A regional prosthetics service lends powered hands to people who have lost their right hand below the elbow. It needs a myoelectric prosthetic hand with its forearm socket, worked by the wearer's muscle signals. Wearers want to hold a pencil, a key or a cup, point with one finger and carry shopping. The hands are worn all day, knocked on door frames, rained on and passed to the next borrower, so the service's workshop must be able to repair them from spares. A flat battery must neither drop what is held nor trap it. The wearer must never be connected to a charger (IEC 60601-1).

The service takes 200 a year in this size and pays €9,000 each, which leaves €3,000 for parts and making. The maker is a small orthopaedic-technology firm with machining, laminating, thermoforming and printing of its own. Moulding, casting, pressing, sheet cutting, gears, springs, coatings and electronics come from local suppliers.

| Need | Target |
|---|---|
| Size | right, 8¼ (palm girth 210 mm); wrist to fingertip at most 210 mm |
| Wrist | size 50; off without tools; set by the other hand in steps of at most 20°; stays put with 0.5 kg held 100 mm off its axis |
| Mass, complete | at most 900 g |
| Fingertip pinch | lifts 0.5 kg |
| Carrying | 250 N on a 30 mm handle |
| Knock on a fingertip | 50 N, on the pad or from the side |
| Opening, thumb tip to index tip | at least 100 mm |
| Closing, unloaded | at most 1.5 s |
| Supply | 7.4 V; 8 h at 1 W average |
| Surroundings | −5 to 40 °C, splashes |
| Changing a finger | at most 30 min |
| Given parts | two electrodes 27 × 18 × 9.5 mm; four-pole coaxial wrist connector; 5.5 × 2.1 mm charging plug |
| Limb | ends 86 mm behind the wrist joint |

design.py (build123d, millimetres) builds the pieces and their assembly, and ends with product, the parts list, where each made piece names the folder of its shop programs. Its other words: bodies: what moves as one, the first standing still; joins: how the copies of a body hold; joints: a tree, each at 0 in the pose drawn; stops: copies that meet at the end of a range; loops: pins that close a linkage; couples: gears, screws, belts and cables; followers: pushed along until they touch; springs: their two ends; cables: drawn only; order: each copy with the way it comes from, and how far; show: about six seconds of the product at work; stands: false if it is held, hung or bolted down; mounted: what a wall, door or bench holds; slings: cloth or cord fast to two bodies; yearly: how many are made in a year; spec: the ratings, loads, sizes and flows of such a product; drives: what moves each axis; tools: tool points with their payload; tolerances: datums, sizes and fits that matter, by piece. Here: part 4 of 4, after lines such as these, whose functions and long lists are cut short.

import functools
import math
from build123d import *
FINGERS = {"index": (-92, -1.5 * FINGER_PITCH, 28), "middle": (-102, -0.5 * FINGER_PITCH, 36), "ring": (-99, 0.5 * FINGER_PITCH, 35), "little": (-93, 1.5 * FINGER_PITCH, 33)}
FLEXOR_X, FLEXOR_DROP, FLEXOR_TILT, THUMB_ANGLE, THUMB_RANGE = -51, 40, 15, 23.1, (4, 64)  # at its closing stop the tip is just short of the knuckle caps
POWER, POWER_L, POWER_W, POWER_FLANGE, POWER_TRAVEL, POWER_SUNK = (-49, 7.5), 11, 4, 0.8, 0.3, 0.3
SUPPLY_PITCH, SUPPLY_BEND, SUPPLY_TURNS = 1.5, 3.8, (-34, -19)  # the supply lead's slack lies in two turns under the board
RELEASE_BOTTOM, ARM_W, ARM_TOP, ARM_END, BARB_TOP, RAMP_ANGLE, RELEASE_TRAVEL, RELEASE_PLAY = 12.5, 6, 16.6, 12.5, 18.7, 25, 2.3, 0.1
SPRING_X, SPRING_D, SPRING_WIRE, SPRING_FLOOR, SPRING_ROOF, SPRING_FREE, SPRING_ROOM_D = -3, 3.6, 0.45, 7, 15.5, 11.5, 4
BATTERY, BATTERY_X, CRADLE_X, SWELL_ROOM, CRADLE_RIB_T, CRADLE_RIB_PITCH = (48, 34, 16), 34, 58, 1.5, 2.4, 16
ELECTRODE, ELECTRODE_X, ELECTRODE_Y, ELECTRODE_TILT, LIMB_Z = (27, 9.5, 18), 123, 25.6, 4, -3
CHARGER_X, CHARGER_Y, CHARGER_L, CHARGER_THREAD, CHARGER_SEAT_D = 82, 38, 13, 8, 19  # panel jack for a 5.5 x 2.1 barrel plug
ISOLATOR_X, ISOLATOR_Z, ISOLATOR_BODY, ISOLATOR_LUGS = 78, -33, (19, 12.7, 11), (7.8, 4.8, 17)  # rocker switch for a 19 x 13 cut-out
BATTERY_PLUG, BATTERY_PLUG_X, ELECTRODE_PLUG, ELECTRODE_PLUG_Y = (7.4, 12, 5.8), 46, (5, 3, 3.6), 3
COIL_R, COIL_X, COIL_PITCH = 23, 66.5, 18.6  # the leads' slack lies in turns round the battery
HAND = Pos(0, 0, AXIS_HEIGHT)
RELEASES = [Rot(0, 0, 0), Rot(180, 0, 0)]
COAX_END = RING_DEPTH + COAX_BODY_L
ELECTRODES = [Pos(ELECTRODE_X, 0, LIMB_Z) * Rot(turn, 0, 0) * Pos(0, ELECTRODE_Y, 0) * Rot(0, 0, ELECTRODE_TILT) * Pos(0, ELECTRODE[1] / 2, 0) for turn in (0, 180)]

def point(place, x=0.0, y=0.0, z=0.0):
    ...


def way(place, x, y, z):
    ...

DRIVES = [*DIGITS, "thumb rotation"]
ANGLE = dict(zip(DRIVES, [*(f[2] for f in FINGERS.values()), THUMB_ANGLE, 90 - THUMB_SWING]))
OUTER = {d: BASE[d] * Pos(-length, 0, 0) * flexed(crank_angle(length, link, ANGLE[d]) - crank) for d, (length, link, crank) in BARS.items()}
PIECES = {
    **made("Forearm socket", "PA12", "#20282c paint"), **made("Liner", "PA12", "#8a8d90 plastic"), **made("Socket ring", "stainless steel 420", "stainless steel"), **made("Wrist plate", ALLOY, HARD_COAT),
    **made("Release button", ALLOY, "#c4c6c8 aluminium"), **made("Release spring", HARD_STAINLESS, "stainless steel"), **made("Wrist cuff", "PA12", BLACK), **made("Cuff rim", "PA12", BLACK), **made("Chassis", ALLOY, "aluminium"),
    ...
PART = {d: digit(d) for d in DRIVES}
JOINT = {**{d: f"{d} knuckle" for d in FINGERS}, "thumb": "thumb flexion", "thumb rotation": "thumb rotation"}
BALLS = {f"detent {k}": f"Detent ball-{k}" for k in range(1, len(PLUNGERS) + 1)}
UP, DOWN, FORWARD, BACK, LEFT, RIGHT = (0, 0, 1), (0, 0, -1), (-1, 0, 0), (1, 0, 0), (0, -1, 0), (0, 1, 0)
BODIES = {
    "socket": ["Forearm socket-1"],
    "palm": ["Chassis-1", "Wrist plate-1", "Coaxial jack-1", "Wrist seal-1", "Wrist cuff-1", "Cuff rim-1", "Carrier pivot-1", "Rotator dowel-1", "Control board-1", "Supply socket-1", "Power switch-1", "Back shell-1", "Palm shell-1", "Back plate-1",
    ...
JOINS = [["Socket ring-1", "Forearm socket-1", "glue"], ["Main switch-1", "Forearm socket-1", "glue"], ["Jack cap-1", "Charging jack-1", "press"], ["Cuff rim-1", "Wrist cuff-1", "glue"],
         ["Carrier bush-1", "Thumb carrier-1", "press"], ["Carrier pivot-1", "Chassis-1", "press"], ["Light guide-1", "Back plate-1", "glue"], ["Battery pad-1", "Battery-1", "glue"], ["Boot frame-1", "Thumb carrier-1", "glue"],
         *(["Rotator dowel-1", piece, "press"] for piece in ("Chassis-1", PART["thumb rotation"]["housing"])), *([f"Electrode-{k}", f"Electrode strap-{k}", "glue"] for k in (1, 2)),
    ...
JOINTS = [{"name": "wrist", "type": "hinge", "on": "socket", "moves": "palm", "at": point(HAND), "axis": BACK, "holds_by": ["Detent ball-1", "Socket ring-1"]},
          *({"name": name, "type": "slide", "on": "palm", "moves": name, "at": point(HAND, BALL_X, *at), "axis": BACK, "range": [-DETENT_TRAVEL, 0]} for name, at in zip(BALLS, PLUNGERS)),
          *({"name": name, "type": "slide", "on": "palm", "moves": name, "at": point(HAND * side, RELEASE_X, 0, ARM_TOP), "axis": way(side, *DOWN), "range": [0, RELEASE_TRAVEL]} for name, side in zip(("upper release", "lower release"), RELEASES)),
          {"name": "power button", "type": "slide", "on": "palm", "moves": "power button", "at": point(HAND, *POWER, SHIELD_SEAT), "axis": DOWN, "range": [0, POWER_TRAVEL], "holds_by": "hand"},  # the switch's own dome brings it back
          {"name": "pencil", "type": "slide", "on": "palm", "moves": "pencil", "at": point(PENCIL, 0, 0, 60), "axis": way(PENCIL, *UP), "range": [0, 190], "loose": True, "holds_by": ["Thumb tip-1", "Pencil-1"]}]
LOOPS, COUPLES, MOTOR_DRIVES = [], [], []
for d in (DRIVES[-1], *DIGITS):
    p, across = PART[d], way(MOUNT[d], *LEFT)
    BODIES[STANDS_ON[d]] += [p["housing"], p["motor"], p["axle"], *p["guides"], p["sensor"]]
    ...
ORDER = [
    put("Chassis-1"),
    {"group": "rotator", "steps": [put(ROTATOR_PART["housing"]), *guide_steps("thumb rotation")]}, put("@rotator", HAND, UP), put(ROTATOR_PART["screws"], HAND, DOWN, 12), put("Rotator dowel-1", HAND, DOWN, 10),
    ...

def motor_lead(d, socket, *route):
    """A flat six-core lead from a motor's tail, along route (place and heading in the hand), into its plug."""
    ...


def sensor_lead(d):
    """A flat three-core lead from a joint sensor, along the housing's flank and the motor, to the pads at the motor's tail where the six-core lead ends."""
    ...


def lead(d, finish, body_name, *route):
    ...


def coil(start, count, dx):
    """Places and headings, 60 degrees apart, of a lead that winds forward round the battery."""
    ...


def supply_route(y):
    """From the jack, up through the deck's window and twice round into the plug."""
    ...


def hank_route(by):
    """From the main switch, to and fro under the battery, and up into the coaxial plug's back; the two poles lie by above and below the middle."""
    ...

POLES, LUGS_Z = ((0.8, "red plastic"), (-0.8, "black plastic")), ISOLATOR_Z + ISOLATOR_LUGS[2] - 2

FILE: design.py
CABLES = [
    motor_lead("middle", 0, ((-59.5, -14, 14), LEFT), ((-64.5, -21.5, 19), UP)), motor_lead("index", 1, ((-49.8, -30, 17.5), UP), ((-54.5, -25, 22.4), RIGHT)),
    motor_lead("thumb", 2, ((-21, -21, 0), UP), ((-29, -21, 6), FORWARD), ((-36, -24, 15), UP), ((-41, -24, 21), (-0.9, 0.1, 0.4))),
    motor_lead("ring", 3, ((-56.5, 14, 14), RIGHT), ((-64.5, 21.5, 19), UP)), motor_lead("little", 4, ((-50.8, 30, 17.5), UP), ((-54.5, 25, 22.4), LEFT)), motor_lead("thumb rotation", 5, ((-45, 23.5, 18.5), UP)),
    *(sensor_lead(d) for d in DRIVES),
    *(lead(1.2, f"{colour} plastic", "palm", *supply_route((1.5 - k) * SUPPLY_PITCH)) for k, colour in enumerate(("red", "black", "yellow", "white"))),
    *(lead(1.4, finish, "socket", ((ISOLATOR_X + dx, ISOLATOR_LUGS[1] / 2, LUGS_Z), RIGHT), *coil(-40, 8, dx - COIL_PITCH / 4), ((BATTERY_PLUG_X + dx, BATTERY_PLUG[1] / 2, LIMB_Z + (BATTERY[2] + BATTERY_PLUG[2]) / 2), LEFT))
      for dx, finish in POLES),
    *(lead(1.4, finish, "socket", *hank_route(by)) for by, finish in POLES),
    *(lead(1.2, finish, "socket", ((CHARGER_X + dx, CHARGER_Y - CHARGER_L + 1, LIMB_Z - 3), DOWN), ((ISOLATOR_X + 3 + dx, 20, -17), (0, -0.9, -0.4)), ((ISOLATOR_X + 3, ISOLATOR_LUGS[1] / 2, LUGS_Z + dx), LEFT))
      for dx, finish in POLES),
    *(lead(1, "grey plastic", "socket", (point(place, -ELECTRODE[0] / 2 - ELECTRODE_PLUG[0], ELECTRODE_PLUG_Y), FORWARD),
           ((90, side * 28, LIMB_Z + (13 if side > 0 else 0)), (-0.9, -side * 0.2, side * 0.2)), *coil(first, count, (start - 80) * COIL_PITCH / 360), ((32, -side * 9, LIMB_Z / 2 - side * 16), (-0.8, side * 0.4, side * 0.4)),
           ((COAX_END + 4, -side * 3, -side * 8), (0, 0, side)), ((COAX_END, -side * 3, -side * 4), FORWARD)) for place, (side, start, first, count) in zip(ELECTRODES, ((1, 80, 80, 9), (-1, 260, 200, 10))))]

# Newtons on a bag's handle of 30 mm in the crook of the fingers, which pulls so far out on their outer segments: through the four-bar that is a lever of 47 mm on each clutch
CARRIED, HANDLE_REACH = 250, 15
KNOCK, PAD_REACH = 50, 33  # newtons on one fingertip, against a door or its frame


def curled(angle, *names):
    return {JOINT[d]: round(angle - ANGLE[d], 1) for d in names}


product = {
    "name": "Myoelectric prosthetic hand", "yearly": 200, "pieces": PIECES, "bodies": BODIES, "joins": JOINS, "joints": JOINTS, "loops": LOOPS, "couples": COUPLES, "drives": MOTOR_DRIVES,
    "followers": [{"joint": name, "between": [ball, "Socket ring-1"], "toward": 1} for name, ball in BALLS.items()],
    "stops": [*({"joint": name, "at": at, "between": [f"Release button-{k + 1}", other]} for k, name in enumerate(("upper release", "lower release")) for at, other in ((0, f"Stop screw-{k + 1}"), (RELEASE_TRAVEL, "Wrist plate-1"))),
              {"joint": "power button", "at": POWER_TRAVEL, "between": ["Switch plunger-1", "Power switch-1"]}],
    "springs": [{"copy": f"Release spring-{k + 1}", "from": ["palm", point(HAND * side, SPRING_X, 0, SPRING_FLOOR)], "to": [name, point(HAND * side, SPRING_X, 0, SPRING_ROOF)]}
                for k, (name, side) in enumerate(zip(("upper release", "lower release"), RELEASES))],
    # The bellows' middle goes with the carrier; its beads sit in the shells' groove and behind the thumb's ridge, and no glue holds it
    "slings": [["Thumb bellows-1", "palm", "thumb base"]],
    "cables": CABLES, "order": ORDER,
    "tools": [{"on": PART[d]["tip"], "at": point(OUTER[d], -36), "payload_kg": 0.5} for d in ("index", "thumb")],  # the motors only close the pinch, and the worms hold it
    "show": [{"move": {"wrist": 30}, "seconds": 0.6}, {"move": {"wrist": 0}, "seconds": 0.6}, {"move": {"pencil": 190}, "seconds": 0.7},
             {"move": {**curled(-8, *FINGERS), **curled(52, "thumb")}, "seconds": 0.8}, {"move": {**curled(48, "thumb rotation"), **curled(28, "thumb")}, "seconds": 0.6},
             {"move": {**curled(72, *FINGERS), **curled(50, "index")}, "seconds": 1},
             {"move": {**curled(-8, "index"), **curled(5, "thumb")}, "seconds": 0.8}, {"move": {**curled(90, "thumb rotation"), **curled(THUMB_ANGLE, "thumb"), **curled(32, "index"), **curled(37, "middle")}, "seconds": 0.9},
             {"move": {JOINT[d]: 0 for d in DRIVES}, "seconds": 0.6}, {"move": {"pencil": 0}, "seconds": 0.7}],
    "tolerances": {"together": [["Thumb carrier", "Carrier cheek"], ["Chassis", "Worm housing"]]},
    "stands": False, "mounted": ["Liner-1"],  # worn on the limb
    "spec": {"grams": 790, "volts": 7.4, "watts": 1, "run_hours": 8, "celsius": [-5, 40],
             "loads": [*({"on": PART[d]["core"], "newtons": CARRIED / len(FINGERS), "way": way(OUTER[d], *UP), "at": point(OUTER[d], -HANDLE_REACH)} for d in FINGERS),
                       *({"on": PART[d]["core"], "newtons": KNOCK, "way": way(OUTER[d], *push), "at": point(OUTER[d], -PAD_REACH)} for d, push in (("middle", UP), ("ring", RIGHT)))]},
}
